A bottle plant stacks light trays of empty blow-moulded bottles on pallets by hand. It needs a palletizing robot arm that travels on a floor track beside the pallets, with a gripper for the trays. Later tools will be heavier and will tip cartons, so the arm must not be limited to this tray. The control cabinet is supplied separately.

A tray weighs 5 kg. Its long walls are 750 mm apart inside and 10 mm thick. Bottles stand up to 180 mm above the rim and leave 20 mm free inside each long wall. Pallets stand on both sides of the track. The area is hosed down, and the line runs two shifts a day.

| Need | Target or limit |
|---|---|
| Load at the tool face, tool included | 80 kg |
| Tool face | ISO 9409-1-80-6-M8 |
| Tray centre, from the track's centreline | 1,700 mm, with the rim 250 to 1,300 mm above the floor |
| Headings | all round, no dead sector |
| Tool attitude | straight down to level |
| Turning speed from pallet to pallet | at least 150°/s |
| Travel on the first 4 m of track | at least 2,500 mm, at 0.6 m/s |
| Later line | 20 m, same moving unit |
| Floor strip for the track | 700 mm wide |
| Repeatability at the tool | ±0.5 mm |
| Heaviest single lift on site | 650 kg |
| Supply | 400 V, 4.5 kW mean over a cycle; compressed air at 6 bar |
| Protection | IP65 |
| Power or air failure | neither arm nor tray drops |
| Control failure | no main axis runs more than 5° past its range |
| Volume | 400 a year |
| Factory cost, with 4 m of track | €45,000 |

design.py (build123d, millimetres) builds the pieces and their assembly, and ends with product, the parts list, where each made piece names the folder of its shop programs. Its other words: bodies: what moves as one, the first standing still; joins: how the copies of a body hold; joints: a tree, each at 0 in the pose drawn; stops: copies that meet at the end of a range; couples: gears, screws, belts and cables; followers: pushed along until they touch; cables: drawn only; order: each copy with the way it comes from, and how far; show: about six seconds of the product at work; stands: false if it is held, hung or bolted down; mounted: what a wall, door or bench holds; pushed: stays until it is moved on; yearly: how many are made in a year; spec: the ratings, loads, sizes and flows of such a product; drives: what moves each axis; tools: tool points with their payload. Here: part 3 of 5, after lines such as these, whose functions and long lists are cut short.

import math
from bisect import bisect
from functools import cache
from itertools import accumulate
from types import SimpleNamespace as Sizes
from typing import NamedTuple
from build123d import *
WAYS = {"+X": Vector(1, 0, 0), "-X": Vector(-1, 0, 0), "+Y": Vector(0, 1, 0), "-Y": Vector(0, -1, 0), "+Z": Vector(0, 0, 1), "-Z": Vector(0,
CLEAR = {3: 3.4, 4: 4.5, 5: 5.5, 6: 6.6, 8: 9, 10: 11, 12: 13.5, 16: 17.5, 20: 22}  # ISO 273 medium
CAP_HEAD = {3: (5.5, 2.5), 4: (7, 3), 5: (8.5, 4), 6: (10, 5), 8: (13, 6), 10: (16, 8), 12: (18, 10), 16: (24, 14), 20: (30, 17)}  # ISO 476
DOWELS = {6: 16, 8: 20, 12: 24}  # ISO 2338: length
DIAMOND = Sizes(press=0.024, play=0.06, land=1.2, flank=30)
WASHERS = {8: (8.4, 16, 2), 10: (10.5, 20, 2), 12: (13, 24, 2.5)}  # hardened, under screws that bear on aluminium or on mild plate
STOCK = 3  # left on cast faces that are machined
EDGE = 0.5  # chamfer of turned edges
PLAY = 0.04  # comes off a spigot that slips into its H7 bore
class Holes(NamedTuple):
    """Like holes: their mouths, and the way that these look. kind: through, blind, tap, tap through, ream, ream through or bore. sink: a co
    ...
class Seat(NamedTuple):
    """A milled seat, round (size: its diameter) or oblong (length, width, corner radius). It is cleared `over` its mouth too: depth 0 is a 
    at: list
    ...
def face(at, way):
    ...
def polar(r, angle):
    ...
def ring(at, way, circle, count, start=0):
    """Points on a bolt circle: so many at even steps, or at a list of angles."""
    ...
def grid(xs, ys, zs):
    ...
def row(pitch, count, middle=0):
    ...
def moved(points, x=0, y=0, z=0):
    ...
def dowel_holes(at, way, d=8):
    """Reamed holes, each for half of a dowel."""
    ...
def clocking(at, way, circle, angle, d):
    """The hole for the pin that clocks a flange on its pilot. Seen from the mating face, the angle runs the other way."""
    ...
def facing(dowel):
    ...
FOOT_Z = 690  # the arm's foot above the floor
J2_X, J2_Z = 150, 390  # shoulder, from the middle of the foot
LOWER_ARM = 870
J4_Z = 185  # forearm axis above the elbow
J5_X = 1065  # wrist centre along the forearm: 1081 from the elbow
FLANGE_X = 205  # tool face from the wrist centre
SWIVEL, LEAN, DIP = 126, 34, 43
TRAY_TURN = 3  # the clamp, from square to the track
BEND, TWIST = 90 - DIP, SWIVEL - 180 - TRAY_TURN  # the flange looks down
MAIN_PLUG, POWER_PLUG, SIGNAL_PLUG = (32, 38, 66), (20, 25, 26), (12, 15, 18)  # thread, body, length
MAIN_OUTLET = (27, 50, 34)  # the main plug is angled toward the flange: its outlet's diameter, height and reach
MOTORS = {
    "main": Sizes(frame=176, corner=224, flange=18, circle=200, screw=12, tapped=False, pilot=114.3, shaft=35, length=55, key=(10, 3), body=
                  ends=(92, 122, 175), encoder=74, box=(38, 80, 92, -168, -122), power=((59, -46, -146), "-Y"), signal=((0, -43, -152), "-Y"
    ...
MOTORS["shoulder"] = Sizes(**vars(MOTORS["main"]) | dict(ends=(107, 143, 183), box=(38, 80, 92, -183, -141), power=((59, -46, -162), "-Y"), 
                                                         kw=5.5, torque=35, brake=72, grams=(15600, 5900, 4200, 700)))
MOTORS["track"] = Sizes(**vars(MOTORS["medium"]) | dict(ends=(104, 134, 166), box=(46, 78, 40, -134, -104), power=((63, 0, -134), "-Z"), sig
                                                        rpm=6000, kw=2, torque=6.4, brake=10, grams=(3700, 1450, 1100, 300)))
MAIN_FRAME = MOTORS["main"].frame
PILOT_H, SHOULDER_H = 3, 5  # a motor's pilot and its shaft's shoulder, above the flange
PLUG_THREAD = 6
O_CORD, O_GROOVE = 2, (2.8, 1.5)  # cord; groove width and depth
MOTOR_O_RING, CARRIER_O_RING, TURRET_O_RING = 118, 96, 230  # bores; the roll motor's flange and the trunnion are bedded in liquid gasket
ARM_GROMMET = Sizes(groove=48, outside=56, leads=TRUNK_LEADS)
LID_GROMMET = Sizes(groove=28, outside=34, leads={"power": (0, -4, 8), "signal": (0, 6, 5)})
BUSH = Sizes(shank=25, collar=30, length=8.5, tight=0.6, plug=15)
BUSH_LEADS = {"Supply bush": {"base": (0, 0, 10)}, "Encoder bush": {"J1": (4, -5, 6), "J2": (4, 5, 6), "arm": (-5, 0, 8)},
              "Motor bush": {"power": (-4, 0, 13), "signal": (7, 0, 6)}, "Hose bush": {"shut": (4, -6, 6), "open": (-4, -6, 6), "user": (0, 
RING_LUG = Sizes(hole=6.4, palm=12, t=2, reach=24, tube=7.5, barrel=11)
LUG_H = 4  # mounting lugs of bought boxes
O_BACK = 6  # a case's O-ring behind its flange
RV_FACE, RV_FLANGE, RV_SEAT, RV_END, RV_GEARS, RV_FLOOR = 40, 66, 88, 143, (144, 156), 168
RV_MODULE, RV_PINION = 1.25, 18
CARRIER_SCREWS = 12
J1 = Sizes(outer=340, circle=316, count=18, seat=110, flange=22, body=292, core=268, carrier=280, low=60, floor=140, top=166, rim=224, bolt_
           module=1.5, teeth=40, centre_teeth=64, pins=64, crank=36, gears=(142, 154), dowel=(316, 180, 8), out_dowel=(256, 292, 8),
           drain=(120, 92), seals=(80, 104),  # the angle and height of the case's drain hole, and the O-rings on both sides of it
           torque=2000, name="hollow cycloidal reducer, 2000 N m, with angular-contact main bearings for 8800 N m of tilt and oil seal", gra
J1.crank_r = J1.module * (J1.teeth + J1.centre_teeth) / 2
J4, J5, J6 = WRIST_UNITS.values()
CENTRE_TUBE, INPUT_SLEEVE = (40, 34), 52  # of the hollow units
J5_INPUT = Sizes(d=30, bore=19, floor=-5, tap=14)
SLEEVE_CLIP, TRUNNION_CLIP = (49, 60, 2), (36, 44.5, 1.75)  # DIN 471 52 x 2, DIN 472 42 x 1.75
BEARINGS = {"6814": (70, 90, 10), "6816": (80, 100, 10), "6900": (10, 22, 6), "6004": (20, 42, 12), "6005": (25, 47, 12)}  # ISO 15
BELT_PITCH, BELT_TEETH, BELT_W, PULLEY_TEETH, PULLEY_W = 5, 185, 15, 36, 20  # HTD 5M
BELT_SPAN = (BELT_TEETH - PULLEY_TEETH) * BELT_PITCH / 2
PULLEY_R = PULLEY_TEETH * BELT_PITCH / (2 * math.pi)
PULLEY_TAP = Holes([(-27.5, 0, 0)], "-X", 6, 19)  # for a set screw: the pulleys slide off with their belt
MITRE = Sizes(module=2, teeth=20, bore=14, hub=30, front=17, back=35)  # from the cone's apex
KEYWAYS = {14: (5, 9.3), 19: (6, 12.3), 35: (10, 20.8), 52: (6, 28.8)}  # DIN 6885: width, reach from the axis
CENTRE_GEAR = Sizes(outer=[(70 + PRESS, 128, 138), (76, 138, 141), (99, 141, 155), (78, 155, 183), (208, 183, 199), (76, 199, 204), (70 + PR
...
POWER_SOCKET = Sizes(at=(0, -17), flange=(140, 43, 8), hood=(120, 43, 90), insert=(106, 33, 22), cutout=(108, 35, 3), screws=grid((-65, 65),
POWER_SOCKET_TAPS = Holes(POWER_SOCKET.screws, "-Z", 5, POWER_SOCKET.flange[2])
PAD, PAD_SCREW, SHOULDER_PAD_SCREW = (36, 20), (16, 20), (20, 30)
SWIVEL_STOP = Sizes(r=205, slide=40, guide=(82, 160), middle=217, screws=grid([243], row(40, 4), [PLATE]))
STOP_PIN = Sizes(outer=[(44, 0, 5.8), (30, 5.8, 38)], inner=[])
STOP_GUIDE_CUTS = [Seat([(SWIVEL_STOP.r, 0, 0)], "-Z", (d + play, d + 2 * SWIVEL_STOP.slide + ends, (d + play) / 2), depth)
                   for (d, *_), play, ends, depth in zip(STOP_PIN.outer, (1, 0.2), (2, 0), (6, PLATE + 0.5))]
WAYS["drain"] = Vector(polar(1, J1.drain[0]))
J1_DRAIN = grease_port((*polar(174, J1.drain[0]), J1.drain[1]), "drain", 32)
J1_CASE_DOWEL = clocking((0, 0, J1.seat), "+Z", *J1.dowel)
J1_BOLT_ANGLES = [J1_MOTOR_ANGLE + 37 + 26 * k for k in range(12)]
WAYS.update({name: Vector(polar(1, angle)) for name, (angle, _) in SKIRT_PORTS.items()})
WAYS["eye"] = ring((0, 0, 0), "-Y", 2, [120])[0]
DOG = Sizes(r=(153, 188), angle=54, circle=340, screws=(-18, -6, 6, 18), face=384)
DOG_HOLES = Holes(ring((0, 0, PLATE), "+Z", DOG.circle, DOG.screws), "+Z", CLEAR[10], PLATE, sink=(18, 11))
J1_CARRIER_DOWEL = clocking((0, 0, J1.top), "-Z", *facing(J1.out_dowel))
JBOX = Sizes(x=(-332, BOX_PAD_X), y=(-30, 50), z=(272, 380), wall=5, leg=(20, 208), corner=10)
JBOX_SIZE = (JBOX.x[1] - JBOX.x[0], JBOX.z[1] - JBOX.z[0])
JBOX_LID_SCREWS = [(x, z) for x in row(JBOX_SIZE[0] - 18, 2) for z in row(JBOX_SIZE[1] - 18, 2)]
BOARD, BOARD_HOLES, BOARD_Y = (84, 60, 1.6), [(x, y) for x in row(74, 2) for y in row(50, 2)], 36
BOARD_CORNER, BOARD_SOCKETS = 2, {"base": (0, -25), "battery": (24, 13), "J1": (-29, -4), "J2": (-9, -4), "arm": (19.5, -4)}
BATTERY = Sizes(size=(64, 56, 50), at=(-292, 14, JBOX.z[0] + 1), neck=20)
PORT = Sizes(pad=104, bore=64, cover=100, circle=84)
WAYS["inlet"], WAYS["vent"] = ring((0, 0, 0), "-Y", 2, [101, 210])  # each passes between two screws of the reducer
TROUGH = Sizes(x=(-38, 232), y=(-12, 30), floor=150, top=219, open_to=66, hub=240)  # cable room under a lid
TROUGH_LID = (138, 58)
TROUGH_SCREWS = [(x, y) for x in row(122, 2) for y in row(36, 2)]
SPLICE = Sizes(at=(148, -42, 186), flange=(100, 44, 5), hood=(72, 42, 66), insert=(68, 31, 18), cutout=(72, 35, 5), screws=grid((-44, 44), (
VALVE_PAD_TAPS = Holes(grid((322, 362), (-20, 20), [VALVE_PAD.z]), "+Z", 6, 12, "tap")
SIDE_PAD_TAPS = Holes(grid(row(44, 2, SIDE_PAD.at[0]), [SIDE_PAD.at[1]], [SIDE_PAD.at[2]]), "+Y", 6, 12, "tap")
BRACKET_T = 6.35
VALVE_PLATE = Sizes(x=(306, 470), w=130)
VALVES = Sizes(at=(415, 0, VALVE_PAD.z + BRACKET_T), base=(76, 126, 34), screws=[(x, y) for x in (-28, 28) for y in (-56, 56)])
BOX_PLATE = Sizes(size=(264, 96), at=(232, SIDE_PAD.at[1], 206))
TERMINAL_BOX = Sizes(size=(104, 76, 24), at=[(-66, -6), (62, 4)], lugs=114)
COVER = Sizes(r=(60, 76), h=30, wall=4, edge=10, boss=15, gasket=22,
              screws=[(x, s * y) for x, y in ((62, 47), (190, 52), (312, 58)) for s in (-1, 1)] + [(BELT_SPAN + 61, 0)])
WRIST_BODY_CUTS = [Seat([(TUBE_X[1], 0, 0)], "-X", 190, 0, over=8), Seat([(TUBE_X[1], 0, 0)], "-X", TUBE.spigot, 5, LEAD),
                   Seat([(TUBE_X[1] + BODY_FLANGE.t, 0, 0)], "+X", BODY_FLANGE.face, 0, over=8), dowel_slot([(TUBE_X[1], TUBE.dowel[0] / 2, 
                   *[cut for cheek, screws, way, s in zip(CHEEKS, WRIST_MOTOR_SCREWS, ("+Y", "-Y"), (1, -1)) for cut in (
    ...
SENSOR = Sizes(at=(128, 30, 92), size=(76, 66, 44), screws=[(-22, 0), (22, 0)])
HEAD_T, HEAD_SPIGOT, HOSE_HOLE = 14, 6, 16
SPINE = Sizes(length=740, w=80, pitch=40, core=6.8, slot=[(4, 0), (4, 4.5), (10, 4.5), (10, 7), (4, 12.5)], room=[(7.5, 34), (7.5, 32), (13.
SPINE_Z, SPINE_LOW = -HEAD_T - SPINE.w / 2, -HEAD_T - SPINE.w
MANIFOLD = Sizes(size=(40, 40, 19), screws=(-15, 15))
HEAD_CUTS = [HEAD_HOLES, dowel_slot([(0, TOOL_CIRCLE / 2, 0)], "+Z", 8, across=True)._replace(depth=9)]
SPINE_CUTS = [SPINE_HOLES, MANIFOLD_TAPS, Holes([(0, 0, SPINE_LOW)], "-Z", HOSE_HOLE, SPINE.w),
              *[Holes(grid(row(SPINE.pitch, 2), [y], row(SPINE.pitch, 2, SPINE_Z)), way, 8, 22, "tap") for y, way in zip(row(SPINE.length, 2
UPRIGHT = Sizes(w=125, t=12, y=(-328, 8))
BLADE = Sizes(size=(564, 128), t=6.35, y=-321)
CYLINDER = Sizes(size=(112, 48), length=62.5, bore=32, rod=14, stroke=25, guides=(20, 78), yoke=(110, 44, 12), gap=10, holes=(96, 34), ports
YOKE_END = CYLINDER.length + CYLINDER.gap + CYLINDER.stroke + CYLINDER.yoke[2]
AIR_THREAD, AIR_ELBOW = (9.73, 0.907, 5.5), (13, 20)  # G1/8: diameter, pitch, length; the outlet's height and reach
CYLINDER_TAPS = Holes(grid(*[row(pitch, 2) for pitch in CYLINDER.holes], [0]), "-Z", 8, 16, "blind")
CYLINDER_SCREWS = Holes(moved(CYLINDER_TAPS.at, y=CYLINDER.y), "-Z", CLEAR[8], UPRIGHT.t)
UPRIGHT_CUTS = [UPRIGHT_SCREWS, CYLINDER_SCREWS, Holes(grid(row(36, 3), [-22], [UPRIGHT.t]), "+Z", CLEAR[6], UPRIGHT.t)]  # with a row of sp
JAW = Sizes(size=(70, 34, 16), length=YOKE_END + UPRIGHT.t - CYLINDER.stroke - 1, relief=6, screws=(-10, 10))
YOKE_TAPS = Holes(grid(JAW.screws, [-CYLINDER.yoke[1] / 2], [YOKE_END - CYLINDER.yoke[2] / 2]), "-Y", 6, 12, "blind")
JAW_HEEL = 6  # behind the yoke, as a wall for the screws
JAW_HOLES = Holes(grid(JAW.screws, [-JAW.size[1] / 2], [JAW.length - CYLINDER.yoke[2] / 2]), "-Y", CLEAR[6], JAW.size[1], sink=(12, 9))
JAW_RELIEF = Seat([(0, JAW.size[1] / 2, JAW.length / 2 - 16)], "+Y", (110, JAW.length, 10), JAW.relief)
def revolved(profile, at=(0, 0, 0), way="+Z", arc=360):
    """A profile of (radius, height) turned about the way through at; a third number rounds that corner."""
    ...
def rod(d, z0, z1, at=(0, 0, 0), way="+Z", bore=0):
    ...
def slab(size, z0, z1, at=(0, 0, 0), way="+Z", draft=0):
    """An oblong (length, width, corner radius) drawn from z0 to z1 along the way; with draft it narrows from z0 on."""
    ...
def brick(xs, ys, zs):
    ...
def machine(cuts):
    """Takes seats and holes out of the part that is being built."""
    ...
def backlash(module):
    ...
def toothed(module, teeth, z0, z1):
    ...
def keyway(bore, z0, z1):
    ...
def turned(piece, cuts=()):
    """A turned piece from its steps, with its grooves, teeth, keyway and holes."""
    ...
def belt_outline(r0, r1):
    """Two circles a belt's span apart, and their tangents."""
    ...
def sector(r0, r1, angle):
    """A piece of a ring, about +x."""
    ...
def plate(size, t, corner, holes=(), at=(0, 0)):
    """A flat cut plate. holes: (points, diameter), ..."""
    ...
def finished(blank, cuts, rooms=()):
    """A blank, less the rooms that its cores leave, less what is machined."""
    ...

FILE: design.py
def make_cable_sleeve():
    with BuildPart() as sleeve:
        add(turned(CABLE_SLEEVE, [SLEEVE_HOLES]))
        for z in SLEEVE_SEALS:
            add(case_groove(SLEEVE_D, z), mode=Mode.SUBTRACT)
    return sleeve.part


def make_liner(tube, bore, length, collar):
    """Its collar lies under z = 0; both mouths are rounded."""
    r = tube / 2 - 0.2
    return revolved([(bore / 2, -3, 2.5), (collar / 2, -3), (collar / 2, 0), (r, 0), (r, length), (bore / 2, length, 1)])


def make_tool_flange():
    return turned(TOOL_FLANGE, TOOL_FLANGE_CUTS)


# ================================================================ stops
def stop_dog_blank():
    outline = sector(*DOG.r, DOG.angle)
    with BuildPart() as dog:
        extrude(outline, amount=PLATE)
    return dog.part


def make_stop_dog():
    return finished(stop_dog_blank(), [DOG_HOLES])


def stop_guide_blank():
    return plate(SWIVEL_STOP.guide, PLATE, 6, at=(SWIVEL_STOP.middle, 0))


STOP_GUIDE_HOLES = Holes(moved(SWIVEL_STOP.screws, z=-PLATE), "-Z", CLEAR[12], PLATE)


def make_stop_guide():
    return finished(stop_guide_blank(), [*STOP_GUIDE_CUTS, STOP_GUIDE_HOLES])


def make_stop_pin():
    return turned(STOP_PIN)


# ================================================================ track and pedestal
def beam_bar():
    return slab((SEGMENT, BEAM_W, 0), BEAM_Z, BEAM_TOP, (0, BEAM_Y, 0))


def make_track_beam():
    return finished(beam_bar(), [*BEAM_CUTS, CAM_TAPS])


def make_rack_beam():
    return finished(beam_bar(), BEAM_CUTS + RACK_CUTS)


def make_joint_key():
    return finished(slab((*JOINT_KEY.size[:2], 0), 0, JOINT_KEY.size[2]), [JOINT_KEY_HOLES])


def make_track_cam():
    return plate(TRACK_CAM.size, TRACK_CAM.t, 3, [(grid(TRACK_CAM.screws, [0], [0]), CLEAR[6])])


def make_track_tie():
    return finished(slab((*TIE[:2], 0), BEAM_Z, TIE_TOP), TIE_CUTS)


LUG_HOLE = Holes([(0, FEET_Y, LUG.t)], "+Z", LUG.hole, LUG.t)


def make_foot_lug():
    return finished(brick(row(LUG.w, 2), (BEAM_Y + BEAM_W / 2, FEET_Y + LUG.end), (0, LUG.t)), [LUG_HOLE])


def make_end_stop():
    return finished(slab((*STOP[:2], 0), 0, STOP[2]), STOP_CUTS)


def make_track_pan():
    return plate(PAN, SHEET, 4, [(grid(TIE_X, PAN_SCREW_Y, [0]), CLEAR[6])])


def make_cable_duct():
    w, t = DUCT.w / 2, SHEET
    with BuildPart() as duct:
        with BuildSketch(Plane.YZ) as hat:
            with BuildLine():
                Polyline((0, DUCT.h), (w, DUCT.h), (w, t), (w + DUCT.flange, t), (w + DUCT.flange, 0), (w - t, 0), (w - t, DUCT.h - t), (0, DUCT.h - t), close=True)
            make_face()
            for corner, radius in (((w, DUCT.h), DUCT.radius + t), ((w - t, 0), DUCT.radius + t), ((w, t), DUCT.radius), ((w - t, DUCT.h - t), DUCT.radius)):
                fillet(hat.vertices().sort_by_distance(corner)[0], radius)
            mirror(about=Plane.YZ)
        extrude(amount=PAN[0] / 2, both=True)
        machine([Holes(grid(TIE_X, [y - DUCT.y for y in PAN_SCREW_Y], [t]), "+Z", DUCT.hole, t)])
    return duct.part


def make_pinion_guard():
    half, t, r = GUARD.length / 2, SHEET, DUCT.radius
    with BuildPart() as guard:
        with BuildSketch(Plane.XZ.offset(-GUARD.h)) as skirt:
            with BuildLine():
                Polyline((0, 0), (half, 0), (half, GUARD.wing), (half - t, GUARD.wing), (half - t, t), (0, t), close=True)
            make_face()
            for corner, radius in (((half, 0), r + t), ((half - t, t), r)):
                fillet(skirt.vertices().sort_by_distance(corner)[0], radius)
            mirror(about=Plane.YZ)
        extrude(amount=GUARD.h - GUARD.relief)
        with BuildSketch(Plane.YZ) as flange:
            with BuildLine():
                Polyline((GUARD.relief, t), (0, t), (0, -GUARD.flange), (t, -GUARD.flange), (t, 0), (GUARD.relief, 0), close=True)
            make_face()
            for corner, radius in (((0, t), r + t), ((t, 0), r)):
                fillet(flange.vertices().sort_by_distance(corner)[0], radius)
        extrude(amount=half - GUARD.relief, both=True)
        machine([Holes(GUARD.screws, "-Y", CLINCH_HOLE, t)])
    return guard.part


def carriage_blank():
    return plate((CARRIAGE_X[1] - CARRIAGE_X[0], CARRIAGE_W), PLATE, 45, [([(DRIVE_X, DRIVE_Y)], GEARBOX.pilot - 2 * STOCK)], (sum(CARRIAGE_X) / 2, 0))


def plate_face(size, x=0, way="+Z"):
    """What facing takes off a plate that is left standing from z = 0 to FACED."""
    return Seat([(x, 0, FACED if way == "+Z" else 0)], way, (size[0] + 2, size[1] + 2, 0), 0, over=2)


CARRIAGE_FACE = plate_face((CARRIAGE_X[1] - CARRIAGE_X[0], CARRIAGE_W), sum(CARRIAGE_X) / 2)


def make_carriage():
    return finished(carriage_blank(), [CARRIAGE_FACE, *CARRIAGE_SEATS, *CARRIAGE_CUTS])


def make_striker():
    with BuildPart() as striker:
        with BuildSketch():
            Circle(STRIKER.d / 2)
            RectangleRounded(*STRIKER.ears, 5)
            with Locations(*[(x, 0) for x in STRIKER.screws]):
                Circle(CLEAR[8] / 2, mode=Mode.SUBTRACT)
        extrude(amount=STRIKER.t)
    return striker.part


def pedestal_foot_blank():
    return plate(PEDESTAL_FOOT, PLATE, 15, [([(0, 0)], PEDESTAL_HOLE)])


def make_pedestal_foot():
    return finished(Pos(0, 0, FACED - PLATE) * pedestal_foot_blank(), [plate_face(PEDESTAL_FOOT, way="-Z"), PEDESTAL_HOLES, *PEDESTAL_DOWEL_CUTS])


def pedestal_top_blank():
    return plate(PEDESTAL_TOP, PLATE, 50, [([(0, 0)], PEDESTAL_HOLE)])


PEDESTAL_TOP_CUTS = [plate_face(PEDESTAL_TOP), Holes([(x, y, FACED) for x, y, _ in FOOT_BOLTS], "+Z", CLEAR[20], FACED),
                     dowel_holes(moved(FOOT_DOWELS, z=FACED), "+Z", FOOT_DOWEL_HOLE.d)]


def make_pedestal_top():
    return finished(pedestal_top_blank(), PEDESTAL_TOP_CUTS)


def make_pedestal_column():
    return rod(COLUMN[0], 0, COLUMN_H, bore=COLUMN[0] - 2 * COLUMN[1])


def make_pedestal_rib():
    width, depth, wall = RIB
    with BuildPart() as rib:
        with BuildSketch():
            Rectangle(width, depth, align=(Align.CENTER, Align.MIN))
            with Locations((0, wall)):
                Rectangle(width - 2 * wall, depth, align=(Align.CENTER, Align.MIN), mode=Mode.SUBTRACT)
        extrude(amount=COLUMN_H)
    return rib.part


# ================================================================ panels, lids and brackets
def make_connector_panel():
    socket_at = (*POWER_SOCKET.at, 0)
    with BuildPart() as panel:
        add(plate(PANEL, PANEL_T, 8, [(PANEL_SCREWS + moved(POWER_SOCKET.screws, *socket_at), CLEAR[5]), *[([at], d + 0.4) for at, d in PANEL_PORTS.values()]]))
        add(slab(POWER_SOCKET.cutout, 0, PANEL_T, socket_at), mode=Mode.SUBTRACT)
    return panel.part


def make_panel_gasket():
    with BuildPart() as gasket:
        add(plate(PANEL, GASKET_T, 8, [(PANEL_SCREWS, CLEAR[5])]))
        add(slab((*PANEL_WINDOW, 12), 0, GASKET_T), mode=Mode.SUBTRACT)
    return gasket.part


def make_junction_lid():
    return plate((JBOX_SIZE[0] - 2, JBOX_SIZE[1] - 2), SHEET, JBOX.corner - 2, [(JBOX_LID_SCREWS, CLEAR[5])])

def make_junction_gasket():
    with BuildPart() as gasket:
        add(plate((JBOX_SIZE[0] - 2, JBOX_SIZE[1] - 2), GASKET_T, JBOX.corner - 2, [(JBOX_LID_SCREWS, CLEAR[5])]))
        with BuildSketch():
            Rectangle(JBOX_SIZE[0] - 16, JBOX_SIZE[1] - 16)
            with Locations(*JBOX_LID_SCREWS):
                RectangleRounded(16, 16, 6, mode=Mode.SUBTRACT)
        extrude(amount=GASKET_T, mode=Mode.SUBTRACT)
    return gasket.part


def make_belt_cover_gasket():
    outside, inside = belt_outline(*COVER.r), belt_outline(*[r - COVER.gasket for r in COVER.r])
    with BuildPart() as gasket:
        with BuildSketch():
            add(outside)
            add(inside, mode=Mode.SUBTRACT)
            with Locations(*COVER.screws):
                Circle(CLEAR[5] / 2, mode=Mode.SUBTRACT)
        extrude(amount=GASKET_T)
    return gasket.part


def port_ring(bore, t):
    with BuildPart() as cover:
        with BuildSketch():
            Circle(PORT.cover / 2)
            Circle(bore / 2, mode=Mode.SUBTRACT)
            with PolarLocations(PORT.circle / 2, 4, 45):
                Circle(CLEAR[5] / 2, mode=Mode.SUBTRACT)
        extrude(amount=t)
    return cover.part


def make_harness_cover():
    return port_ring(ARM_GROMMET.groove, PANEL_T)


def make_harness_gasket():
    return port_ring(PORT.bore, GASKET_T)


def make_elbow_lid():
    return plate(TROUGH_LID, PANEL_T, 6, [(TROUGH_SCREWS, CLEAR[5]), ([(0, 0)], LID_GROMMET.groove)])


def make_elbow_gasket():
    with BuildPart() as gasket:
        add(plate(TROUGH_LID, GASKET_T, 6, [(TROUGH_SCREWS, CLEAR[5])]))
        add(slab((TROUGH.open_to - TROUGH.x[0], TROUGH.y[1] - TROUGH.y[0], 8), 0, GASKET_T), mode=Mode.SUBTRACT)
    return gasket.part


def valve_plate_blank():
    return plate((VALVE_PLATE.x[1] - VALVE_PLATE.x[0], VALVE_PLATE.w), BRACKET_T, 10, [(VALVE_PAD_TAPS.at, CLEAR[6])], (sum(VALVE_PLATE.x) / 2, 0))


VALVE_PLATE_CUTS = [Holes([(VALVES.at[0] + x, y, BRACKET_T) for x, y in VALVES.screws], "+Z", 5, BRACKET_T, "tap through")]


def make_valve_plate():
    return finished(valve_plate_blank(), VALVE_PLATE_CUTS)


def box_plate_blank():
    return plate(BOX_PLATE.size, BRACKET_T, 10, [([face(BOX_PLATE.at, "+Y").to_local_coords(Vector(p)) for p in SIDE_PAD_TAPS.at], CLEAR[6])])


BOX_PLATE_CUTS = [Holes([(x + d, y, BRACKET_T) for x, y in TERMINAL_BOX.at for d in row(TERMINAL_BOX.lugs, 2)], "+Z", 5, BRACKET_T, "tap through")]


def make_box_plate():
    return finished(box_plate_blank(), BOX_PLATE_CUTS)


def make_backup_board():
    return plate(BOARD[:2], BOARD[2], BOARD_CORNER, [(BOARD_HOLES, 3.2)])


# ================================================================ tray clamp
CLAMP_HEAD = Sizes(outer=[(TOOL_D, -HEAD_T, 0), (TOOL_PILOT - PLAY, 0, HEAD_SPIGOT)], inner=[(HOSE_HOLE, -HEAD_T, HEAD_SPIGOT)])


def make_clamp_head():
    return turned(CLAMP_HEAD, HEAD_CUTS)


def spine_section():
    """The corners of the profile's outline, and those of its hollow."""
    half = SPINE.w / 2
    slot = SPINE.slot + [(-x, depth) for x, depth in SPINE.slot[::-1]]
    side = [(half, half), *[(middle + x, half - depth) for middle in row(-SPINE.pitch, 2) for x, depth in slot]]
    quarter = SPINE.room[::-1] + [(-x, y) for x, y in SPINE.room[:-1]]
    return [[(c * x - s * y, s * x + c * y) for c, s in ((1, 0), (0, 1), (-1, 0), (0, -1)) for x, y in points] for points in (side, quarter)]


def make_clamp_spine():
    outline, hollow = spine_section()
    with BuildPart() as spine:
        with BuildSketch(face((0, 0, SPINE_Z), "+Y")):
            Polygon(*outline, align=None)
            Polygon(*hollow, align=None, mode=Mode.SUBTRACT)
            with GridLocations(SPINE.pitch, SPINE.pitch, 2, 2):
                Circle(SPINE.core / 2, mode=Mode.SUBTRACT)
        extrude(amount=SPINE.length / 2, both=True)
        machine(SPINE_CUTS)
    return spine.part


def make_clamp_upright():
    return finished(brick(row(UPRIGHT.w, 2), UPRIGHT.y, (0, UPRIGHT.t)), UPRIGHT_CUTS)


def make_clamp_blade():
    return plate(BLADE.size, BLADE.t, 6, [(CYLINDER_SCREWS.at, CLEAR[8])], (0, BLADE.y))


def make_clamp_jaw():
    return finished(slab(JAW.size, 0, JAW.length + JAW_HEEL), [JAW_RELIEF, JAW_HOLES])


# ================================================================ bought: motors
def frame_outline(width, corner):
    with BuildSketch() as outline:
        Rectangle(width, width)
        Circle(corner / 2, mode=Mode.INTERSECT)
    return outline.sketch


def stator_outline(m):
    """A motor's body: square, its corners fluted for the screws, with ribs along its sides."""
    with BuildSketch() as outline:
        Rectangle(m.body, m.body)
        with PolarLocations(m.circle / 2 + m.screw, 4, 45):
            Circle(2.2 * m.screw, mode=Mode.SUBTRACT)
        with PolarLocations(m.body / 2, 4):
            with GridLocations(1, m.body / 5.5, 1, 3):
                Rectangle(m.body / 30, m.body / 14, mode=Mode.SUBTRACT)
    return outline.sketch


def socket(where, plug):
    """The tapped mouth of a keyed round socket."""
    return rod(plug[0], -PLUG_THREAD - 1, 0, *where)


def face_groove(bore, z, way):
    """An O-ring's groove in a flat face."""
    return rod(bore + O_CORD + O_GROOVE[0], -O_GROOVE[1], 0, (0, 0, z), way, bore + O_CORD - O_GROOVE[0])


def case_groove(d, z):
    """An O-ring's groove round a spigot."""
    return rod(d + 2, z - O_GROOVE[0] / 2, z + O_GROOVE[0] / 2, bore=d - 2 * O_GROOVE[1])


def make_motor_stator(m):
    flange, body = frame_outline(m.frame, m.corner), stator_outline(m)
    with BuildPart() as stator:
        extrude(flange, amount=-m.flange)
        extrude(body, amount=-m.ends[0])
        add(turned(Sizes(outer=[(m.pilot - PLAY, -1, PILOT_H)], inner=[])))
        add(rod(m.rotor + 1, 8 - m.ends[0], -m.flange), mode=Mode.SUBTRACT)
        add(rod(m.shaft + 6.1, -m.ends[0], PILOT_H), mode=Mode.SUBTRACT)
        machine([Holes(ring((0, 0, 0), "+Z", m.circle, 4, 45), "+Z", m.screw if m.tapped else CLEAR[m.screw], m.flange)])
        if m.frame == MAIN_FRAME:
            add(face_groove(MOTOR_O_RING, 0, "+Z"), mode=Mode.SUBTRACT)
    return stator.part


def shaft_key(d, z0, z1):
    """The parallel key that a bought shaft comes with (DIN 6885 A): h9 wide, for a JS9 keyway of the same nominal width."""
    width, reach = KEYWAYS[d]
    with BuildPart() as key:
        with BuildSketch(face((d / 2 - 2, 0, (z0 + z1) / 2), "+X")):
            SlotOverall(z1 - z0, width, rotation=90)
        extrude(amount=reach - 0.3 - d / 2 + 2)
    return key.part


def make_motor_rotor(m):
    journal = m.shaft + 6
    steps = [(10, -m.ends[1] - 14, -m.ends[1]), (journal, -m.ends[1], 8.2 - m.ends[0]), (m.rotor, 8.2 - m.ends[0], -m.flange - 0.2),
             (journal, -m.flange - 0.2, SHOULDER_H), (m.shaft, SHOULDER_H, m.length)]
    with BuildPart() as rotor:
        add(turned(Sizes(outer=steps, inner=[])))
        add(shaft_key(m.shaft, SHOULDER_H + 5, m.length - 2))
        if m.frame == MAIN_FRAME:
            add(rod(8, m.length - 25, m.length), mode=Mode.SUBTRACT)
    return rotor.part


def terminal_box(m):
    x0, x1, width, z0, z1 = m.box
    return slab((x1 - x0, width, 4), z0, z1, ((x0 + x1) / 2, 0, 0))


def make_motor_brake(m):
    body = stator_outline(m)
    with BuildPart() as brake:
        with BuildSketch(Plane.XY.offset(-m.ends[1])):
            add(body)
        extrude(amount=m.ends[1] - m.ends[0])
        add(terminal_box(m))
        add(rod(m.shaft + 6.1, -m.ends[1], 0), mode=Mode.SUBTRACT)
        add(socket(m.power, m.plug), mode=Mode.SUBTRACT)
    return brake.part


def make_motor_encoder(m):
    with BuildPart() as encoder:
        add(rod(m.encoder, -m.ends[2], -m.ends[1]))
        fillet(encoder.edges().sort_by(Axis.Z)[0], 4)
        add(rod(SIGNAL_PLUG[1] + 2, -12, 0, *m.signal))
        add(socket(m.signal, SIGNAL_PLUG), mode=Mode.SUBTRACT)
        add(rod(m.shaft + 8, -m.ends[1] - 15, 0), mode=Mode.SUBTRACT)
    return encoder.part


def make_plug(plug):
    thread, body, length = plug
    return turned(Sizes(outer=[(thread, -PLUG_THREAD, 0), (body, 0, 0.6 * length), (0.75 * body, 0.6 * length, length)], inner=[]))


def make_angled_plug():
    (thread, body, length), (outlet, height, reach) = MAIN_PLUG, MAIN_OUTLET
    with BuildPart() as plug:
        add(revolved([(0, -PLUG_THREAD), (thread / 2, -PLUG_THREAD), (thread / 2, 0), (body / 2, 0), (body / 2, length, 2), (0, length)]))
        add(rod(outlet, 0, reach, (0, 0, height), "+Y"))
    return plug.part


# ================================================================ bought: reducers
def crank_radius(unit):
    return RV_MODULE * (RV_PINION + unit.teeth) / 2


def make_rv_case(unit):
    steps = Sizes(outer=[(unit.outer, RV_FLANGE, RV_SEAT), (unit.body - PLAY, RV_SEAT, RV_END)], inner=[(unit.core + 0.1, RV_FLANGE, RV_END)])
    with BuildPart() as case:
        add(turned(steps, [Holes(ring((0, 0, RV_SEAT), "+Z", unit.circle, unit.count), "+Z", CLEAR[unit.screw], RV_SEAT - RV_FLANGE),
                           clocking((0, 0, RV_SEAT), "+Z", *unit.dowel)]))
        add(case_groove(unit.body, RV_SEAT + O_BACK), mode=Mode.SUBTRACT)
    return case.part


def rv_taps(unit):
    return Holes(ring((0, 0, RV_FACE), "-Z", unit.carrier_circle, CARRIER_SCREWS), "-Z", unit.carrier_screw, 28, "blind")


def make_rv_carrier(unit):
    steps = Sizes(outer=[(unit.carrier - PLAY, RV_FACE, RV_FLANGE - 0.2), (unit.core, RV_FLANGE - 0.2, RV_END)], inner=[(56, RV_FACE, 74), (28, 74, RV_END)])
    cranks = Holes(ring((0, 0, RV_END), "+Z", 2 * crank_radius(unit), 3), "+Z", unit.crank + 0.1, RV_END - 76, "blind")
    with BuildPart() as carrier:
        add(turned(steps, [rv_taps(unit), cranks, clocking((0, 0, RV_FACE), "-Z", *facing(unit.out_dowel))]))
        add(face_groove(CARRIER_O_RING, RV_FACE, "-Z"), mode=Mode.SUBTRACT)
    return carrier.part


def crankshaft(d, low, gears, module, teeth):
    """A crankshaft with its spur gear; its eccentrics and the lobed discs are the unit's inside."""
    with BuildPart() as crank:
        add(toothed(module, teeth, *gears))
        add(rod(0.5 * module * teeth, gears[1] - 1.5, gears[1]), mode=Mode.SUBTRACT)
        add(rod(d, low, gears[0]))
        add(rod(d / 2, low, gears[1] + 1))
    return crank.part


def make_rv_crank(unit):
    return crankshaft(unit.crank, 76.1, RV_GEARS, RV_MODULE, unit.teeth)


def make_swivel_case():
    top = J1.seat + J1.flange
    steps = Sizes(outer=[(J1.body - PLAY, J1.low + 14, J1.seat), (J1.outer, J1.seat, top)], inner=[(J1.core + 0.1, J1.low + 14, top)])
    with BuildPart() as case:
        add(turned(steps, [Holes(moved(J1_CASE_TAPS.at, z=J1.flange), "+Z", CLEAR[12], J1.flange), J1_CASE_DOWEL._replace(way="-Z"), J1_DRAIN[1]._replace(depth=45)]))
        for z in J1.seals:
            add(case_groove(J1.body, z), mode=Mode.SUBTRACT)
    return case.part


J1_BOLT_HOLES = Holes(ring((0, 0, J1.low), "+Z", J1.bolt_circle, J1_BOLT_ANGLES), "-Z", CLEAR[10], J1.top - J1.low)
J1_SLEEVE_TAPS = Holes(moved(SLEEVE_HOLES.at, z=SLEEVE_HOLES.depth), "-Z", 5, 14, "blind")


def make_swivel_carrier():
    neck, seat = J1.seat + J1.flange + 0.2, CENTRE_GEAR.outer[0][1]
    steps = Sizes(outer=[(J1.core, J1.low, neck), (J1.carrier - PLAY, neck, J1.top)],
                  inner=[(SLEEVE_D, J1.low, seat - 1), (80, seat - 1, seat), (BEARINGS["6814"][1], seat, J1.floor), (J1.rim, J1.floor, J1.top)])
    with BuildPart() as carrier:
        add(turned(steps, [J1_BOLT_HOLES, J1_SLEEVE_TAPS, Holes(ring((0, 0, J1.floor), "+Z", 2 * J1.crank_r, 3), "+Z", J1.crank + 0.1, 64, "blind")]))
        add(face_groove(TURRET_O_RING, J1.top, "+Z"), mode=Mode.SUBTRACT)
        machine([J1_CARRIER_DOWEL._replace(way="+Z")])
        level = J1.drain[1]  # the grease's way between the discs and the pins to the drain
        add(rod(J1.core + 2, level - 5, level + 5, bore=J1.core - 16), mode=Mode.SUBTRACT)
        machine([Holes([(-98, 0, J1.floor)], "+Z", 16, J1.floor - level + 5), Holes([(-J1.core / 2, 0, level)], "-X", 9, 36)])
    return carrier.part


def make_swivel_crank():
    return crankshaft(J1.crank, J1.floor - 63.9, J1.gears, J1.module, J1.teeth)


def make_wrist_case(unit):
    steps = Sizes(outer=[(unit.body - PLAY, -unit.back, 0), (unit.outer, 0, unit.flange)],
                  inner=[(0.1 + (J5_INPUT.d if unit is J5 else INPUT_SLEEVE + 8), -unit.back, 6 - unit.back), (unit.core + 0.1, 6 - unit.back, unit.flange)])
    with BuildPart() as case:
        add(turned(steps, [Holes(ring((0, 0, unit.flange), "+Z", unit.circle, unit.count, unit.start), "+Z", CLEAR[unit.screw], unit.flange),
                           clocking((0, 0, 0), "-Z", *facing(unit.dowel))]))
        if unit is not J6:  # its flange is bedded in liquid gasket, since the pinion shaft's bore crosses its pilot
            add(case_groove(unit.body, -O_BACK), mode=Mode.SUBTRACT)
    return case.part


def output_taps(unit):
    return Holes(ring((0, 0, unit.top), "+Z", unit.out_circle, unit.out_at), "+Z", unit.out_screw, 17, "blind")


def make_wrist_output(unit):
    core, flange = (unit.core, 6.2 - unit.back, unit.flange + 0.2), (unit.output, unit.flange + 0.2, unit.top)
    cuts = [output_taps(unit), clocking((0, 0, unit.top), "+Z", *unit.out_dowel)]
    if unit is J5:
        return turned(Sizes(outer=[core, flange, (unit.pilot - PLAY, unit.top, J5_END)], inner=[(J5_INPUT.d + 0.1, core[1], J5_END)]), cuts)
    return turned(Sizes(outer=[(CENTRE_TUBE[0], unit.tube_end, core[1]), core, flange],
                        inner=[(CENTRE_TUBE[1], unit.tube_end, unit.top - 5), (unit.pilot, unit.top - 5, unit.top)]), cuts)


J5_END, J5_INPUT_TAP = J5.top + 3, Holes([(0, 0, J5_INPUT.floor)], "+Z", 5, J5_INPUT.tap, "blind")


def make_wrist_input(unit):
    with BuildPart() as shaft:
        if unit is J5:
            add(turned(Sizes(outer=[(J5_INPUT.d, -unit.back, J5_END)], inner=[], keyway=(J5_INPUT.bore, J5_INPUT.floor, J5_END)),
                       [Seat([(0, 0, J5_END)], "+Z", J5_INPUT.bore, J5_END - J5_INPUT.floor, EDGE), J5_INPUT_TAP]))
        else:
            z0, z1 = unit.gear
            add(turned(Sizes(outer=[(INPUT_SLEEVE, z0 - 6.5, z1), (INPUT_SLEEVE + 8, z1, 6 - unit.back)], inner=[(CENTRE_TUBE[0] + 0.1, z0 - 6.5, 6 - unit.back)])))
            add(rod(INPUT_SLEEVE + 1, z0 - 2.1, z0, bore=SLEEVE_CLIP[0]), mode=Mode.SUBTRACT)
            add(shaft_key(INPUT_SLEEVE, z0 + 1, z1 - 1))
    return shaft.part


GEARBOX_MOTOR_TAPS = Holes(ring((0, 0, GEARBOX.h), "+Z", MOTORS["track"].circle, 4, 45), "+Z", 8, 18, "blind")
GEARBOX_TAPS = Holes(ring((0, 0, 0), "-Z", GEARBOX.circle, 4, 45), "-Z", 8, GEARBOX.flange)
TRACK_PINION_Z = (RAIL_Z + 2 - DECK_Z, RAIL_Z + RACK.h - DECK_Z)
GEARBOX_SHAFT_TAP = Holes([(0, 0, TRACK_PINION_Z[0] + 0.5)], "-Z", 8, 22, "blind")


def make_gearbox():
    m = MOTORS["track"]
    foot, top = frame_outline(GEARBOX.frame, GEARBOX.circle + 16), frame_outline(m.frame, m.corner)
    with BuildPart() as box:
        extrude(foot, amount=GEARBOX.flange)
        add(rod(GEARBOX.body, 0, GEARBOX.h))
        add(turned(Sizes(outer=[(GEARBOX.pilot - PLAY, -10, 1)], inner=[])))
        with BuildSketch(Plane.XY.offset(GEARBOX.h)):
            add(top)
        extrude(amount=-GEARBOX.top)
        add(rod(m.pilot, GEARBOX.h - PILOT_H - 1, GEARBOX.h), mode=Mode.SUBTRACT)
        add(rod(40.1, -10, GEARBOX.h), mode=Mode.SUBTRACT)
        machine([GEARBOX_MOTOR_TAPS, GEARBOX_TAPS])
    return box.part


def make_gearbox_input():
    m = MOTORS["track"]
    return turned(Sizes(outer=[(40, SHOULDER_H, 70)], inner=[(m.shaft, SHOULDER_H, 70)], keyway=(m.shaft, SHOULDER_H, m.length)))


def spline(z0, z1, room=0):
    """The gearbox's splined shaft end or, with room, the bore for it. It bears on its flanks, drawn straight."""
    (root, foot), (tip, crest) = SPLINE.root, SPLINE.tip
    with BuildPart() as part:
        with BuildSketch(Plane.XY.offset(z0)):
            Circle((root + room) / 2)
            with PolarLocations(0, SPLINE.teeth):
                Polygon((0, 0), (root / 2, -foot / 2), (tip / 2, -crest / 2), ((tip + room) / 2, 0), (tip / 2, crest / 2), (root / 2, foot / 2), align=None)
        extrude(amount=z1 - z0)
    return part.part


def make_gearbox_output():
    z0, z1 = TRACK_PINION_Z
    with BuildPart() as shaft:
        add(turned(Sizes(outer=[(40, z1, GEARBOX.h - 70.5)], inner=[])))
        add(spline(z0 + 0.5, z1))
        machine([GEARBOX_SHAFT_TAP])
    return shaft.part


# ================================================================ bought: rack, guides, belts, bevels, bearings
def make_track_pinion():
    with BuildPart() as pinion:
        add(turned(Sizes(outer=[(RACK_MODULE * (RACK.teeth + 2), *TRACK_PINION_Z)], inner=[], teeth=[(RACK_MODULE, RACK.teeth, *TRACK_PINION_Z)])))
        add(spline(*TRACK_PINION_Z, SPLINE.room), mode=Mode.SUBTRACT)
    return pinion.part


def make_felt_pinion():
    return turned(Sizes(outer=[(RACK_MODULE * (RACK.teeth + 2), *TRACK_PINION_Z), (24, TRACK_PINION_Z[1], -PLATE - 0.2)], inner=[(12.1, TRACK_PINION_Z[0], -PLATE - 0.2)],
                        teeth=[(RACK_MODULE, RACK.teeth, *TRACK_PINION_Z)]))


def make_felt_axle():
    low = TRACK_PINION_Z[0] - 0.1
    return turned(Sizes(outer=[(18, low - 5, low), (12, low, -PLATE), (10, -PLATE, -3)], inner=[]))


def make_rack():
    """Pitch line on y = 0, teeth toward -y, a gap at each end."""
    m, slant = RACK_MODULE, math.tan(math.radians(20))
    half = RACK.pitch / 4 - backlash(m) / 2
    tooth = [(-half - 1.25 * m * slant, 1.25 * m), (m * slant - half, -m), (half - m * slant, -m), (half + 1.25 * m * slant, 1.25 * m)]
    end = RACK.length / 2
    with BuildPart() as rack:
        with BuildSketch():
            Polygon((-end, RACK.back), (-end, 1.25 * m), *[(at + x, y) for at in row(RACK.pitch, RACK.length // RACK.pitch) for x, y in tooth], (end, 1.25 * m),
                    (end, RACK.back), align=None)
        extrude(amount=RACK.h)
        machine([Holes(grid(RACK.holes, [RACK.hole_y], [RACK.h]), "+Z", CLEAR[8], RACK.h, sink=RACK.sink), Holes([(0, RACK.hole_y, RACK.h)], "+Z", 8, RACK.h)])
    return rack.part


RAIL_HOLES = Holes(grid(row(RAIL.pitch, TRACK_L // RAIL.pitch), [0], [RAIL.h]), "+Z", CLEAR[8], RAIL.h, sink=RAIL.sink)


def rail_bar(length, play):
    w, n, h = RAIL.w / 2 + play, RAIL.waist / 2 + play, RAIL.h
    with BuildPart() as bar:
        with BuildSketch(Plane.YZ):
            with BuildLine():
                Polyline((0, 0), (w, 0), (w, h * 0.45), (n, h * 0.58), (n, h * 0.68), (w, h * 0.8), (w, h * 0.95 + play), (w - h * 0.05, h + play), (0, h + play),
                         close=True)
            make_face()
            mirror(about=Plane.YZ)
        extrude(amount=length / 2, both=True)
    return bar.part


def make_rail():
    return finished(rail_bar(TRACK_L, 0), [RAIL_HOLES])


BLOCK_TAPS = Holes(grid(row(BLOCK.holes[0], 2), row(BLOCK.holes[1], 2), [BLOCK.h]), "+Z", 10, BLOCK.flange)


def make_guide_block():
    with BuildPart() as block:
        add(slab((BLOCK.steel, BLOCK.body, 0), BLOCK.gap, BLOCK.h))
        add(slab((BLOCK.steel, BLOCK.w, 0), BLOCK.h - BLOCK.flange, BLOCK.h))
        add(slab((BLOCK.length, BLOCK.body - 2, 0), BLOCK.gap, BLOCK.h - 2))
        add(rail_bar(BLOCK.length, 0.1), mode=Mode.SUBTRACT)
        machine([BLOCK_TAPS])
    return block.part


def along_belt(s, out):
    """The point s along the belt's pitch line and `out` outside it."""
    wrap = math.pi * PULLEY_R
    side, s = divmod(s % (2 * (BELT_SPAN + wrap)), BELT_SPAN + wrap)
    x, y = (s - BELT_SPAN, PULLEY_R + out) if s < BELT_SPAN else polar(PULLEY_R + out, 90 - math.degrees((s - BELT_SPAN) / PULLEY_R))
    return (-x, -y) if side else (BELT_SPAN + x, y)


BELT_LAND, BELT_BACK = 0.6, 1.2
BELT_TOOTH = [(-1.5, -BELT_LAND), (-0.7, -2.5), (0.7, -2.5), (1.5, -BELT_LAND)]


def make_belt():
    back = belt_outline(PULLEY_R + BELT_BACK, PULLEY_R + BELT_BACK)
    with BuildPart() as belt:
        with BuildSketch():
            add(back)
            Polygon(*[along_belt(k * BELT_PITCH + s, out) for k in range(BELT_TEETH) for s, out in BELT_TOOTH][::-1], align=None, mode=Mode.SUBTRACT)
        extrude(amount=BELT_W / 2, both=True)
    return belt.part


def make_pulley():
    half, rim = PULLEY_W / 2, PULLEY_R - BELT_LAND - 0.05
    with BuildPart() as pulley:
        with BuildSketch():
            Circle(rim)
            with PolarLocations(rim - 0.5, PULLEY_TEETH):
                Circle(1.7, mode=Mode.SUBTRACT)
        extrude(amount=half, both=True)
        for z in (-half, half - 1.5):
            add(rod(2 * PULLEY_R + 4, z, z + 1.5))
        add(rod(19, -half, half), mode=Mode.SUBTRACT)
        add(keyway(19, -half, half), mode=Mode.SUBTRACT)
        machine([PULLEY_TAP])
    return pulley.part


def make_mitre_gear():
    r, m = MITRE.module * MITRE.teeth / 2, MITRE.module
    flank = [(-1.4 * m, 0.93 * m), (-0.5 * m, 0.86 * m), (0, 0.72 * m), (0.5 * m, 0.53 * m), (m, 0.28 * m)]  # height on the back cone, half thickness
    heel = [Vector(r + h / math.sqrt(2), s * t, r - h / math.sqrt(2)) for s, side in ((1, flank), (-1, flank[::-1])) for h, t in side]
    toe = 0.7
    tooth = Solid.make_loft([Wire.make_polygon([p * f for p in heel]) for f in (1, toe)], True)
    root = Vector(r - 1.25 * m / math.sqrt(2), r + 1.25 * m / math.sqrt(2))
    with BuildPart() as gear:
        add(revolved([(MITRE.bore / 2, MITRE.front), (10.5, MITRE.front), (10.5, root.Y * toe * 0.98), tuple(root * toe * 0.98)[:2], tuple(root * 1.02)[:2],
                      (MITRE.hub / 2, root.Y + 4), (MITRE.hub / 2, MITRE.back - 2), (13, MITRE.back), (MITRE.bore / 2, MITRE.back)]))
        with PolarLocations(0, MITRE.teeth):
            add(tooth)
        add(keyway(MITRE.bore, 0, MITRE.back), mode=Mode.SUBTRACT)
    return gear.part


def make_bearing_ring(size, inner):
    bore, outside, width = BEARINGS[size]
    race = bore + (outside - bore) / 3
    play = 0 if inner else 0.1
    low, high = (width - 4 - play) / 2, (width + 4 + play) / 2
    track = [(race + play, 0, low), (race + play + 1.4, low, high), (race + play, high, width)]  # the balls are drawn as a rib of the inner ring
    return turned(Sizes(outer=track if inner else [(outside, 0, width)], inner=[(bore, 0, width)] if inner else track))


def make_ring(bore, outside, width):
    """A washer or a lip seal."""
    return rod(outside, 0, width, bore=bore)


def make_circlip(bore, outside, width):
    return revolved([(bore / 2, 0), (outside / 2, 0), (outside / 2, width), (bore / 2, width)], arc=335)


def make_o_ring(bore):
    with BuildPart() as o_ring:
        Torus((bore + O_CORD) / 2, O_CORD / 2)
    return o_ring.part


def make_key(key):
    width, length, floor, z = key
    with BuildPart() as part:
        with BuildSketch(face((floor, 0, z), "+X")):
            SlotOverall(length, width, rotation=90)
        extrude(amount=width)
    return part.part


# ================================================================ bought: screws and fittings
def hexagon(flats, z0, z1):
    with BuildPart() as part:
        with BuildSketch(Plane.XY.offset(z0)):
            RegularPolygon(flats / 2, 6, major_radius=False)
        extrude(amount=z1 - z0)
    return part.part


@cache
def make_screw(d, length, button=False):
    """ISO 4762 cap screw, or ISO 7380 button head."""
    head, key = CAP_HEAD[d]
    shank = [(0, -length), (d / 2 - 0.6, -length), (d / 2, 0.6 - length), (d / 2, 0)]
    top = [(0.87 * d, 0), (0.87 * d, 0.1 * d), (0.7 * d, 0.36 * d), (0.42 * d, 0.55 * d),
           (0, 0.55 * d)] if button else [(head / 2, 0), (head / 2, 0.9 * d), (0.45 * head, d), (0, d)]
    with BuildPart() as screw:
        add(revolved(shank + top))
        add(hexagon(key - button, 0.45 * top[-1][1], d), mode=Mode.SUBTRACT)
    return screw.part


def make_grub(d, length, key):
    """A set screw or a headless plug, from its top face down."""
    with BuildPart() as grub:
        add(turned(Sizes(outer=[(d, -length, 0)], inner=[])))
        add(hexagon(key, -length / 3, 0), mode=Mode.SUBTRACT)
    return grub.part


def make_nut(d, flats, height):
    with BuildPart() as nut:
        add(hexagon(flats, 0, height))
        add(rod(d, 0, height), mode=Mode.SUBTRACT)
    return nut.part


def make_panel_nut(d):
    return make_nut(d, d + 6, 6)


def make_dowel(d):
    """Sold as m6, and so tight in a reamed hole; drawn at its nominal size."""
    return turned(Sizes(outer=[(d, 0, DOWELS[d])], inner=[]))


def make_diamond_pin(d):
    """A round shank, and a head that bears on two lands at +y and -y only: along x its hole may lie 0.13 (size 6) or 0.17 (size 8) off."""
    half, r, x = DOWELS[d] / 2, (d - DIAMOND.play) / 2, DIAMOND.land / 2
    land, flank = Vector(x, math.sqrt(r ** 2 - x ** 2)), Vector(polar(1, DIAMOND.flank - 90))
    long, short = (land - flank * (land.X / flank.X)).Y, (land - flank * (land.Y / flank.Y)).X
    with BuildPart() as pin:
        add(turned(Sizes(outer=[(d + DIAMOND.press, 0, half), (2 * r, half, 2 * half)], inner=[])))
        with BuildSketch(Plane.XY.offset(half)):
            Circle(d)
            Polygon((short, 0), (0, long), (-short, 0), (0, -long), mode=Mode.SUBTRACT)
        extrude(amount=half, mode=Mode.SUBTRACT)
    return pin.part


def make_grease_nipple():
    with BuildPart() as nipple:
        add(revolved([(0, -8), (5, -8), (5, 0), (3, 4), (2.2, 7), (3.2, 9), (2.2, 11), (0, 11)]))
        add(hexagon(12, 0, 4))
    return nipple.part


def make_floor_anchor():
    """From the floor up; the 125 that are resin-bonded in the concrete are left off."""
    return revolved([(0, 0), (22, 0), (22, 3), (16, 6), (8, 6), (8, 82), (7, 83), (0, 83)])


def make_buffer(d, height, stud):
    return revolved([(0, -16), (stud / 2, -16), (stud / 2, 0), (d / 2, 0), (d / 2, height - 3), (d / 2 - 3, height), (0, height)])


def make_pad(screw):
    """Over a head that is lower than the pad it is a cap, else a sleeve."""
    (d, height), bore = PAD, CAP_HEAD[screw][0] - BUSH.tight
    end = [(d / 2, height - 3), (d / 2 - 3, height), (0, height), (0, screw)] if screw < height else [(d / 2, height)]
    return revolved([(bore / 2, 0), (d / 2, 0), *end, (bore / 2, screw)])


def pierced(rubber, leads):
    return finished(rubber, [Holes([(x, y, 10)], "+Z", d, 25) for x, y, d in leads.values()])


def make_grommet(size, sheet):
    groove, outside = (size.groove + BUSH.tight) / 2, size.outside / 2
    return pierced(revolved([(0, -3), (outside, -3), (outside, 0), (groove, 0), (groove, sheet), (outside, sheet), (outside - 2, sheet + 4), (0, sheet + 4)]), size.leads)


def make_cable_bush(name):
    shank, collar = (BUSH.shank + BUSH.tight) / 2, BUSH.collar / 2
    return pierced(revolved([(0, -BUSH.length), (shank, -BUSH.length), (shank, 0), (collar, 0), (collar, 3, 1.5), (0, 3)]), BUSH_LEADS[name])


def make_plug_bush(bore, leads):
    """It seals the mouth of the cable sleeve or of the forearm tube, and keeps the twist off what lies beyond."""
    return pierced(rod(bore + 2 * BUSH.tight, -BUSH.plug, 0), leads)


def make_harness_clip(size):
    """The band and its rubber lining as one."""
    r = size.d / 2 + size.liner + size.t
    with BuildPart() as clip:
        with BuildSketch(Plane.XZ):
            Rectangle(size.end, 2 * size.t, align=Align.MIN)
            with Locations((0, r)):
                Circle(r)
                Circle(size.d / 2, mode=Mode.SUBTRACT)
        extrude(amount=size.w / 2, both=True)
        machine([Holes([(size.screw, 0, 2 * size.t)], "+Z", 6.4, 2 * size.t)])
    return clip.part


def make_earth_lug():
    lug = RING_LUG
    with BuildPart() as terminal:
        with BuildSketch():
            Circle(lug.palm / 2)
            Rectangle(lug.reach - lug.barrel + 1, lug.tube, align=(Align.MIN, Align.CENTER))
            Circle(lug.hole / 2, mode=Mode.SUBTRACT)
        extrude(amount=lug.t)
        add(rod(lug.tube, lug.reach - lug.barrel, lug.reach, (0, 0, lug.tube / 2 + 0.2), "+X"))
    return terminal.part


def make_clinch_nut():
    return revolved([(3, -0.9), (CLINCH_HOLE / 2, -0.9), (CLINCH_HOLE / 2, 0), (5.5, 0), (5.5, 4), (3, 4)])


def make_chain_bracket():
    """The fixed end of the energy chain, which grips each trailing line."""
    with BuildPart() as bracket:
        add(slab((CHAIN.end, DUCT.w + 2 * DUCT.flange, 4), 0, LUG_H, (0, DUCT.y, 0)))
        add(slab((CHAIN.end, CHAIN.bracket, 4), 0, 2 * CHAIN.lift, (0, DUCT.y, 0)))
        machine([Holes(grid([0], PAN_SCREW_Y, [LUG_H]), "+Z", CLEAR[6], LUG_H),
                 *[Holes([(CHAIN.end / 2, y, CHAIN.lift)], "+X", d, CHAIN.end) for y, d in CHAIN.lines.values()]])
    return bracket.part


def make_chain_end():
    """Its moving end, on the feed box's wall."""
    with BuildPart() as bracket:
        add(slab((CHAIN.bracket, 64, 4), 0, LUG_H))
        add(slab((CHAIN.bracket, 2 * CHAIN.lift, 4), 0, CHAIN.end))
        machine([Holes(CHAIN.screws, "+Z", CLEAR[6], LUG_H), *[Holes([(y - DUCT.y, 0, CHAIN.end)], "+Z", d, CHAIN.end) for y, d in CHAIN.lines.values()]])
    return bracket.part


def bulkhead_connector(size, holes):
    """A rectangular connector with its hood on; z = 0 on the wall."""
    with BuildPart() as connector:
        add(slab((*size.hood[:2], 6), 0, size.hood[2]))
        fillet(connector.edges().group_by(Axis.Z)[-1], 5)
        add(slab((*size.flange[:2], 4), 0, size.flange[2]))
        add(slab((*size.insert[:2], 4), -size.insert[2], 0))
        machine([holes])
    return connector.part


def make_splice_block():
    return bulkhead_connector(SPLICE, Holes(SPLICE.screws, "-Z", CLEAR[5], SPLICE.flange[2]))


def make_power_socket():
    return bulkhead_connector(POWER_SOCKET, POWER_SOCKET_TAPS)


def make_track_sensor():
    return turned(Sizes(outer=[(PROXIMITY.d, 0, PROXIMITY.length)], inner=[]))


def make_panel_socket(d):
    """A round bulkhead socket with its plug on; z = 0 on the panel's outer face."""
    return turned(Sizes(outer=[(d, -16, 0), (d + 8, 0, 4), (d + 4, 4, 26), (0.75 * d, 26, 40)], inner=[]))


def make_lubricator():
    return revolved([(0, -17), (8, -17), (8, 0), (26, 0), (26, 22), (24, 24), (24, 62), (19, 68), (0, 68)])


def enclosure(size, lugs, way, screw):
    """A lidded box on two mounting lugs, `lugs` apart along its x or y."""
    points = [(d, 0, LUG_H) if way == "x" else (0, d, LUG_H) for d in row(lugs, 2)]
    with BuildPart() as box:
        add(slab((*size[:2], 5), 0, size[2]))
        fillet(box.edges().group_by(Axis.Z)[-1], 2)
        with BuildSketch(Plane.XY.offset(0.75 * size[2])):
            Rectangle(size[0] + 2, size[1] + 2)
            RectangleRounded(size[0] - 1.6, size[1] - 1.6, 4.2, mode=Mode.SUBTRACT)
        extrude(amount=0.8, mode=Mode.SUBTRACT)
        add(slab((lugs + 10, 16, 3) if way == "x" else (24, lugs + 16, 3), 0, LUG_H))
        machine([Holes(points, "+Z", CLEAR[screw], LUG_H)])
    return box.part


def make_feed_box():
    return finished(enclosure(FEED_BOX.size, FEED_BOX.lugs, "y", 6), [CHAIN_END_TAPS])


def make_terminal_box():
    with BuildPart() as box:
        add(enclosure(TERMINAL_BOX.size, TERMINAL_BOX.lugs, "x", 5))
        add(slab((TERMINAL_BOX.size[0] - 6, TERMINAL_BOX.size[1] - 12, 4), 0, 4), mode=Mode.SUBTRACT)
    return box.part


def make_battery_case():
    with BuildPart() as case:
        add(slab((*BATTERY.size[:2], 6), -BATTERY.size[2], 0))
        fillet(case.edges().group_by(Axis.Z)[0], 4)
        add(rod(BATTERY.neck, 0, 7))
    return case.part

def make_valve_terminal():
    length, width, height = VALVES.base
    with BuildPart() as terminal:
        add(slab((length, width, 3), 0, LUG_H))
        add(slab((length, width - 26, 3), 0, height))
        for y in row(24, 4):
            add(slab((length + 60, 21, 2), height, height + 40, (-30, y, 0)))
            add(rod(14, length / 2, length / 2 + 16, (0, y, height / 2), "+X"))
        machine([Holes([(x, y, LUG_H) for x, y in VALVES.screws], "+Z", CLEAR[5], LUG_H)])
    return terminal.part


def make_valve_coils():
    """The row of solenoids and their wiring cover, on top of the valves."""
    length, width, height = VALVES.base
    with BuildPart() as coils:
        add(slab((length + 76, width - 24, 5), height + 58, height + 80, (-70, 0, 0)))
        for y in row(24, 4):
            add(slab((70, 20, 2), height + 40, height + 58, (-60, y, 0)))
    return coils.part


def make_tray_sensor():
    with BuildPart() as sensor:
        add(slab((*SENSOR.size[:2], 12), 0, SENSOR.size[2]))
        fillet(sensor.edges().group_by(Axis.Z)[-1], 6)
        add(rod(26, 0, SENSOR.size[0] / 2 + 2, (0, 0, 20), "+X"))
        machine([Holes([(x, y, SENSOR.size[2]) for x, y in SENSOR.screws], "+Z", CLEAR[5], SENSOR.size[2], sink=(10, 14))])
    return sensor.part


CYLINDER_PORTS = [Holes([(x, 0, z)], way, AIR_THREAD[0], AIR_THREAD[2] + 1, "blind") for x, z, way in zip(row(CYLINDER.size[0], 2), CYLINDER.ports, ("-X", "+X"))]
PISTON = 12  # its thickness, and that of the rear cap


def make_cylinder_body():
    with BuildPart() as body:
        add(slab((*CYLINDER.size, 3), 0, CYLINDER.length))
        add(rod(CYLINDER.bore, PISTON, 2 * PISTON + CYLINDER.stroke), mode=Mode.SUBTRACT)
        add(rod(CYLINDER.rod + 0.1, PISTON, CYLINDER.length), mode=Mode.SUBTRACT)
        machine([Holes(grid(row(CYLINDER.guides[1], 2), [0], [0]), "-Z", CYLINDER.guides[0] + 0.1, CYLINDER.length), CYLINDER_TAPS, *CYLINDER_PORTS])
    return body.part


def make_cylinder_rod():
    low, yoke = PISTON + CYLINDER.stroke, YOKE_END - CYLINDER.yoke[2]
    with BuildPart() as slide:
        add(slab((*CYLINDER.yoke[:2], 3), yoke, YOKE_END))
        add(rod(CYLINDER.rod, low, yoke))
        add(rod(CYLINDER.bore - 0.1, low, low + PISTON))
        for x in row(CYLINDER.guides[1], 2):
            add(rod(CYLINDER.guides[0], CYLINDER.stroke + 2, yoke, (x, 0, 0)))
        machine([YOKE_TAPS])
    return slide.part


def make_air_elbow():
    (d, _, length), (height, reach) = AIR_THREAD, AIR_ELBOW
    with BuildPart() as elbow:
        add(rod(d, -length, 0))
        add(hexagon(13, 0, 5))
        add(rod(12.5, 5, height + 7))
        add(rod(12, 0, reach, (0, 0, height), "+X"))
    return elbow.part


def make_hose_liner():
    """Lines the hoses' way through head and spine; its collar is shut in under the tool flange."""
    r, top = HOSE_HOLE / 2 - 0.1, HEAD_SPIGOT + 1.8
    return revolved([(r - 1.2, SPINE_LOW + 0.5), (r, SPINE_LOW + 0.5), (r, HEAD_SPIGOT), (20, HEAD_SPIGOT), (20, top), (r - 1.2, top, 1)])


def make_air_manifold():
    length, width, height = MANIFOLD.size
    return finished(slab((length, width, 3), 0, height), [Holes(grid([0], MANIFOLD.screws, [height]), "+Z", CLEAR[5], height)])


# ================================================================ where each copy stands, and how it gets there
FLOOR = Location()
BASE = Pos(0, 0, FOOT_Z)
TURRET = BASE * Rot(0, 0, SWIVEL)
ARM = TURRET * Pos(J2_X, 0, J2_Z) * Rot(0, LEAN, 0)
ELBOW = ARM * Pos(0, 0, LOWER_ARM) * Rot(0, DIP - LEAN, 0)
FOREARM = ELBOW * Pos(0, 0, J4_Z)
WRIST = FOREARM * Pos(J5_X, 0, 0) * Rot(0, BEND, 0)
TOOL = Pos((WRIST * Pos(FLANGE_X, 0, 0)).position) * Rot(0, 0, TRAY_TURN)

PLACES, SCREWS = {}, {}
BODIES = {"track": []}
JOINS, JOINTS, COUPLES, DRIVEN_BY, SOCKETS = [], [], [], {}, {}


def on(frame, at, way="+Z", turn=0):
    return frame * face(at, way).location * Rot(0, 0, turn)


def toward(frame, way="+Z"):
    return [round(v, 6) for v in (frame * Pos(WAYS[way] if isinstance(way, str) else Vector(way).normalized())).position - frame.position]


def spot(frame, at=(0, 0, 0)):
    return [round(v, 4) for v in (frame * Pos(at)).position]


def place(piece, body, *spots):
    """Adds copies of a piece to a body, and gives their names."""
    known = PLACES.setdefault(piece, [])
    names = [f"{piece}-{len(known) + k + 1}" for k in range(len(spots))]
    known.extend(spots)
    BODIES.setdefault(body, []).extend(names)
    return names


def put(names, frame=None, way="+Z", travel=80):
    return {"put": names} if frame is None else {"put": names, "from": toward(frame, way), "travel": travel}


def fit(piece, body, *spots, way="+Z", travel=80, join=None):
    """Places copies, and gives the step that brings them in along their own axis."""
    names = place(piece, body, *spots)
    JOINS.extend([name, *join] for name in names if join)
    return put(names, spots[0], way, travel)


def last(piece):
    return f"{piece}-{len(PLACES[piece])}"


def built_aside(name, steps, frame, way, travel):
    return [{"group": name, "steps": steps}, put(["@" + name], frame, way, travel)]


def mouths(frame, holes, lift=0):
    """Where screw heads bear: in the holes' counterbores, or `lift` above their mouths."""
    return [on(frame, p, holes.way, holes.turn) * Pos(0, 0, lift - holes.sink[1]) for p in holes.at]


def screws(body, spots, d, length, button=False, finish=None):
    piece = f"{'Button' if button else 'Cap'} screw M{d}x{length}"
    SCREWS[piece] = {"bought": f"{'ISO7380' if button else 'ISO4762'} M{d}x{length}", **({"finish": finish} if finish else {})}
    return fit(piece, body, *spots, travel=length + 15)


def on_washers(body, spots, d, length, overhung=False):
    washers = fit(f"Washer M{d}", body, *spots, travel=25)
    return [*(sideways(washers, spots, 10) if overhung else [washers]), screws(body, [at * Pos(0, 0, WASHERS[d][2]) for at in spots], d, length)]


def dowels(body, frame, holes, host, kind="Dowel", way="+Z"):
    """Dowels, pressed half way into the copy `host`."""
    return fit(f"{kind} {holes.d}", body, *mouths(frame, holes, -DOWELS[holes.d] / 2), way=way, travel=30, join=(host, "press"))


def diamond_pin(body, frame, hole, host, way="+Z"):
    """For the round hole of a reducer. Its lands lie across the line to the pilot, so that it sets the angle only."""
    return dowels(body, frame, hole, host, "Diamond pin", way)


def stop_dog(body, at):
    return [fit("Stop dog", body, at, travel=30), screws(body, mouths(at, DOG_HOLES), 10, 25)]


def stop_pads(piece, body, spots, screw):
    """Each stop's screw, and then the pad over its head."""
    steps = []
    for at in spots:
        bolt = screws(body, [at], *screw)
        steps += [bolt, fit(piece, body, at, travel=30, join=(bolt["put"][0], "press"))]
    return steps
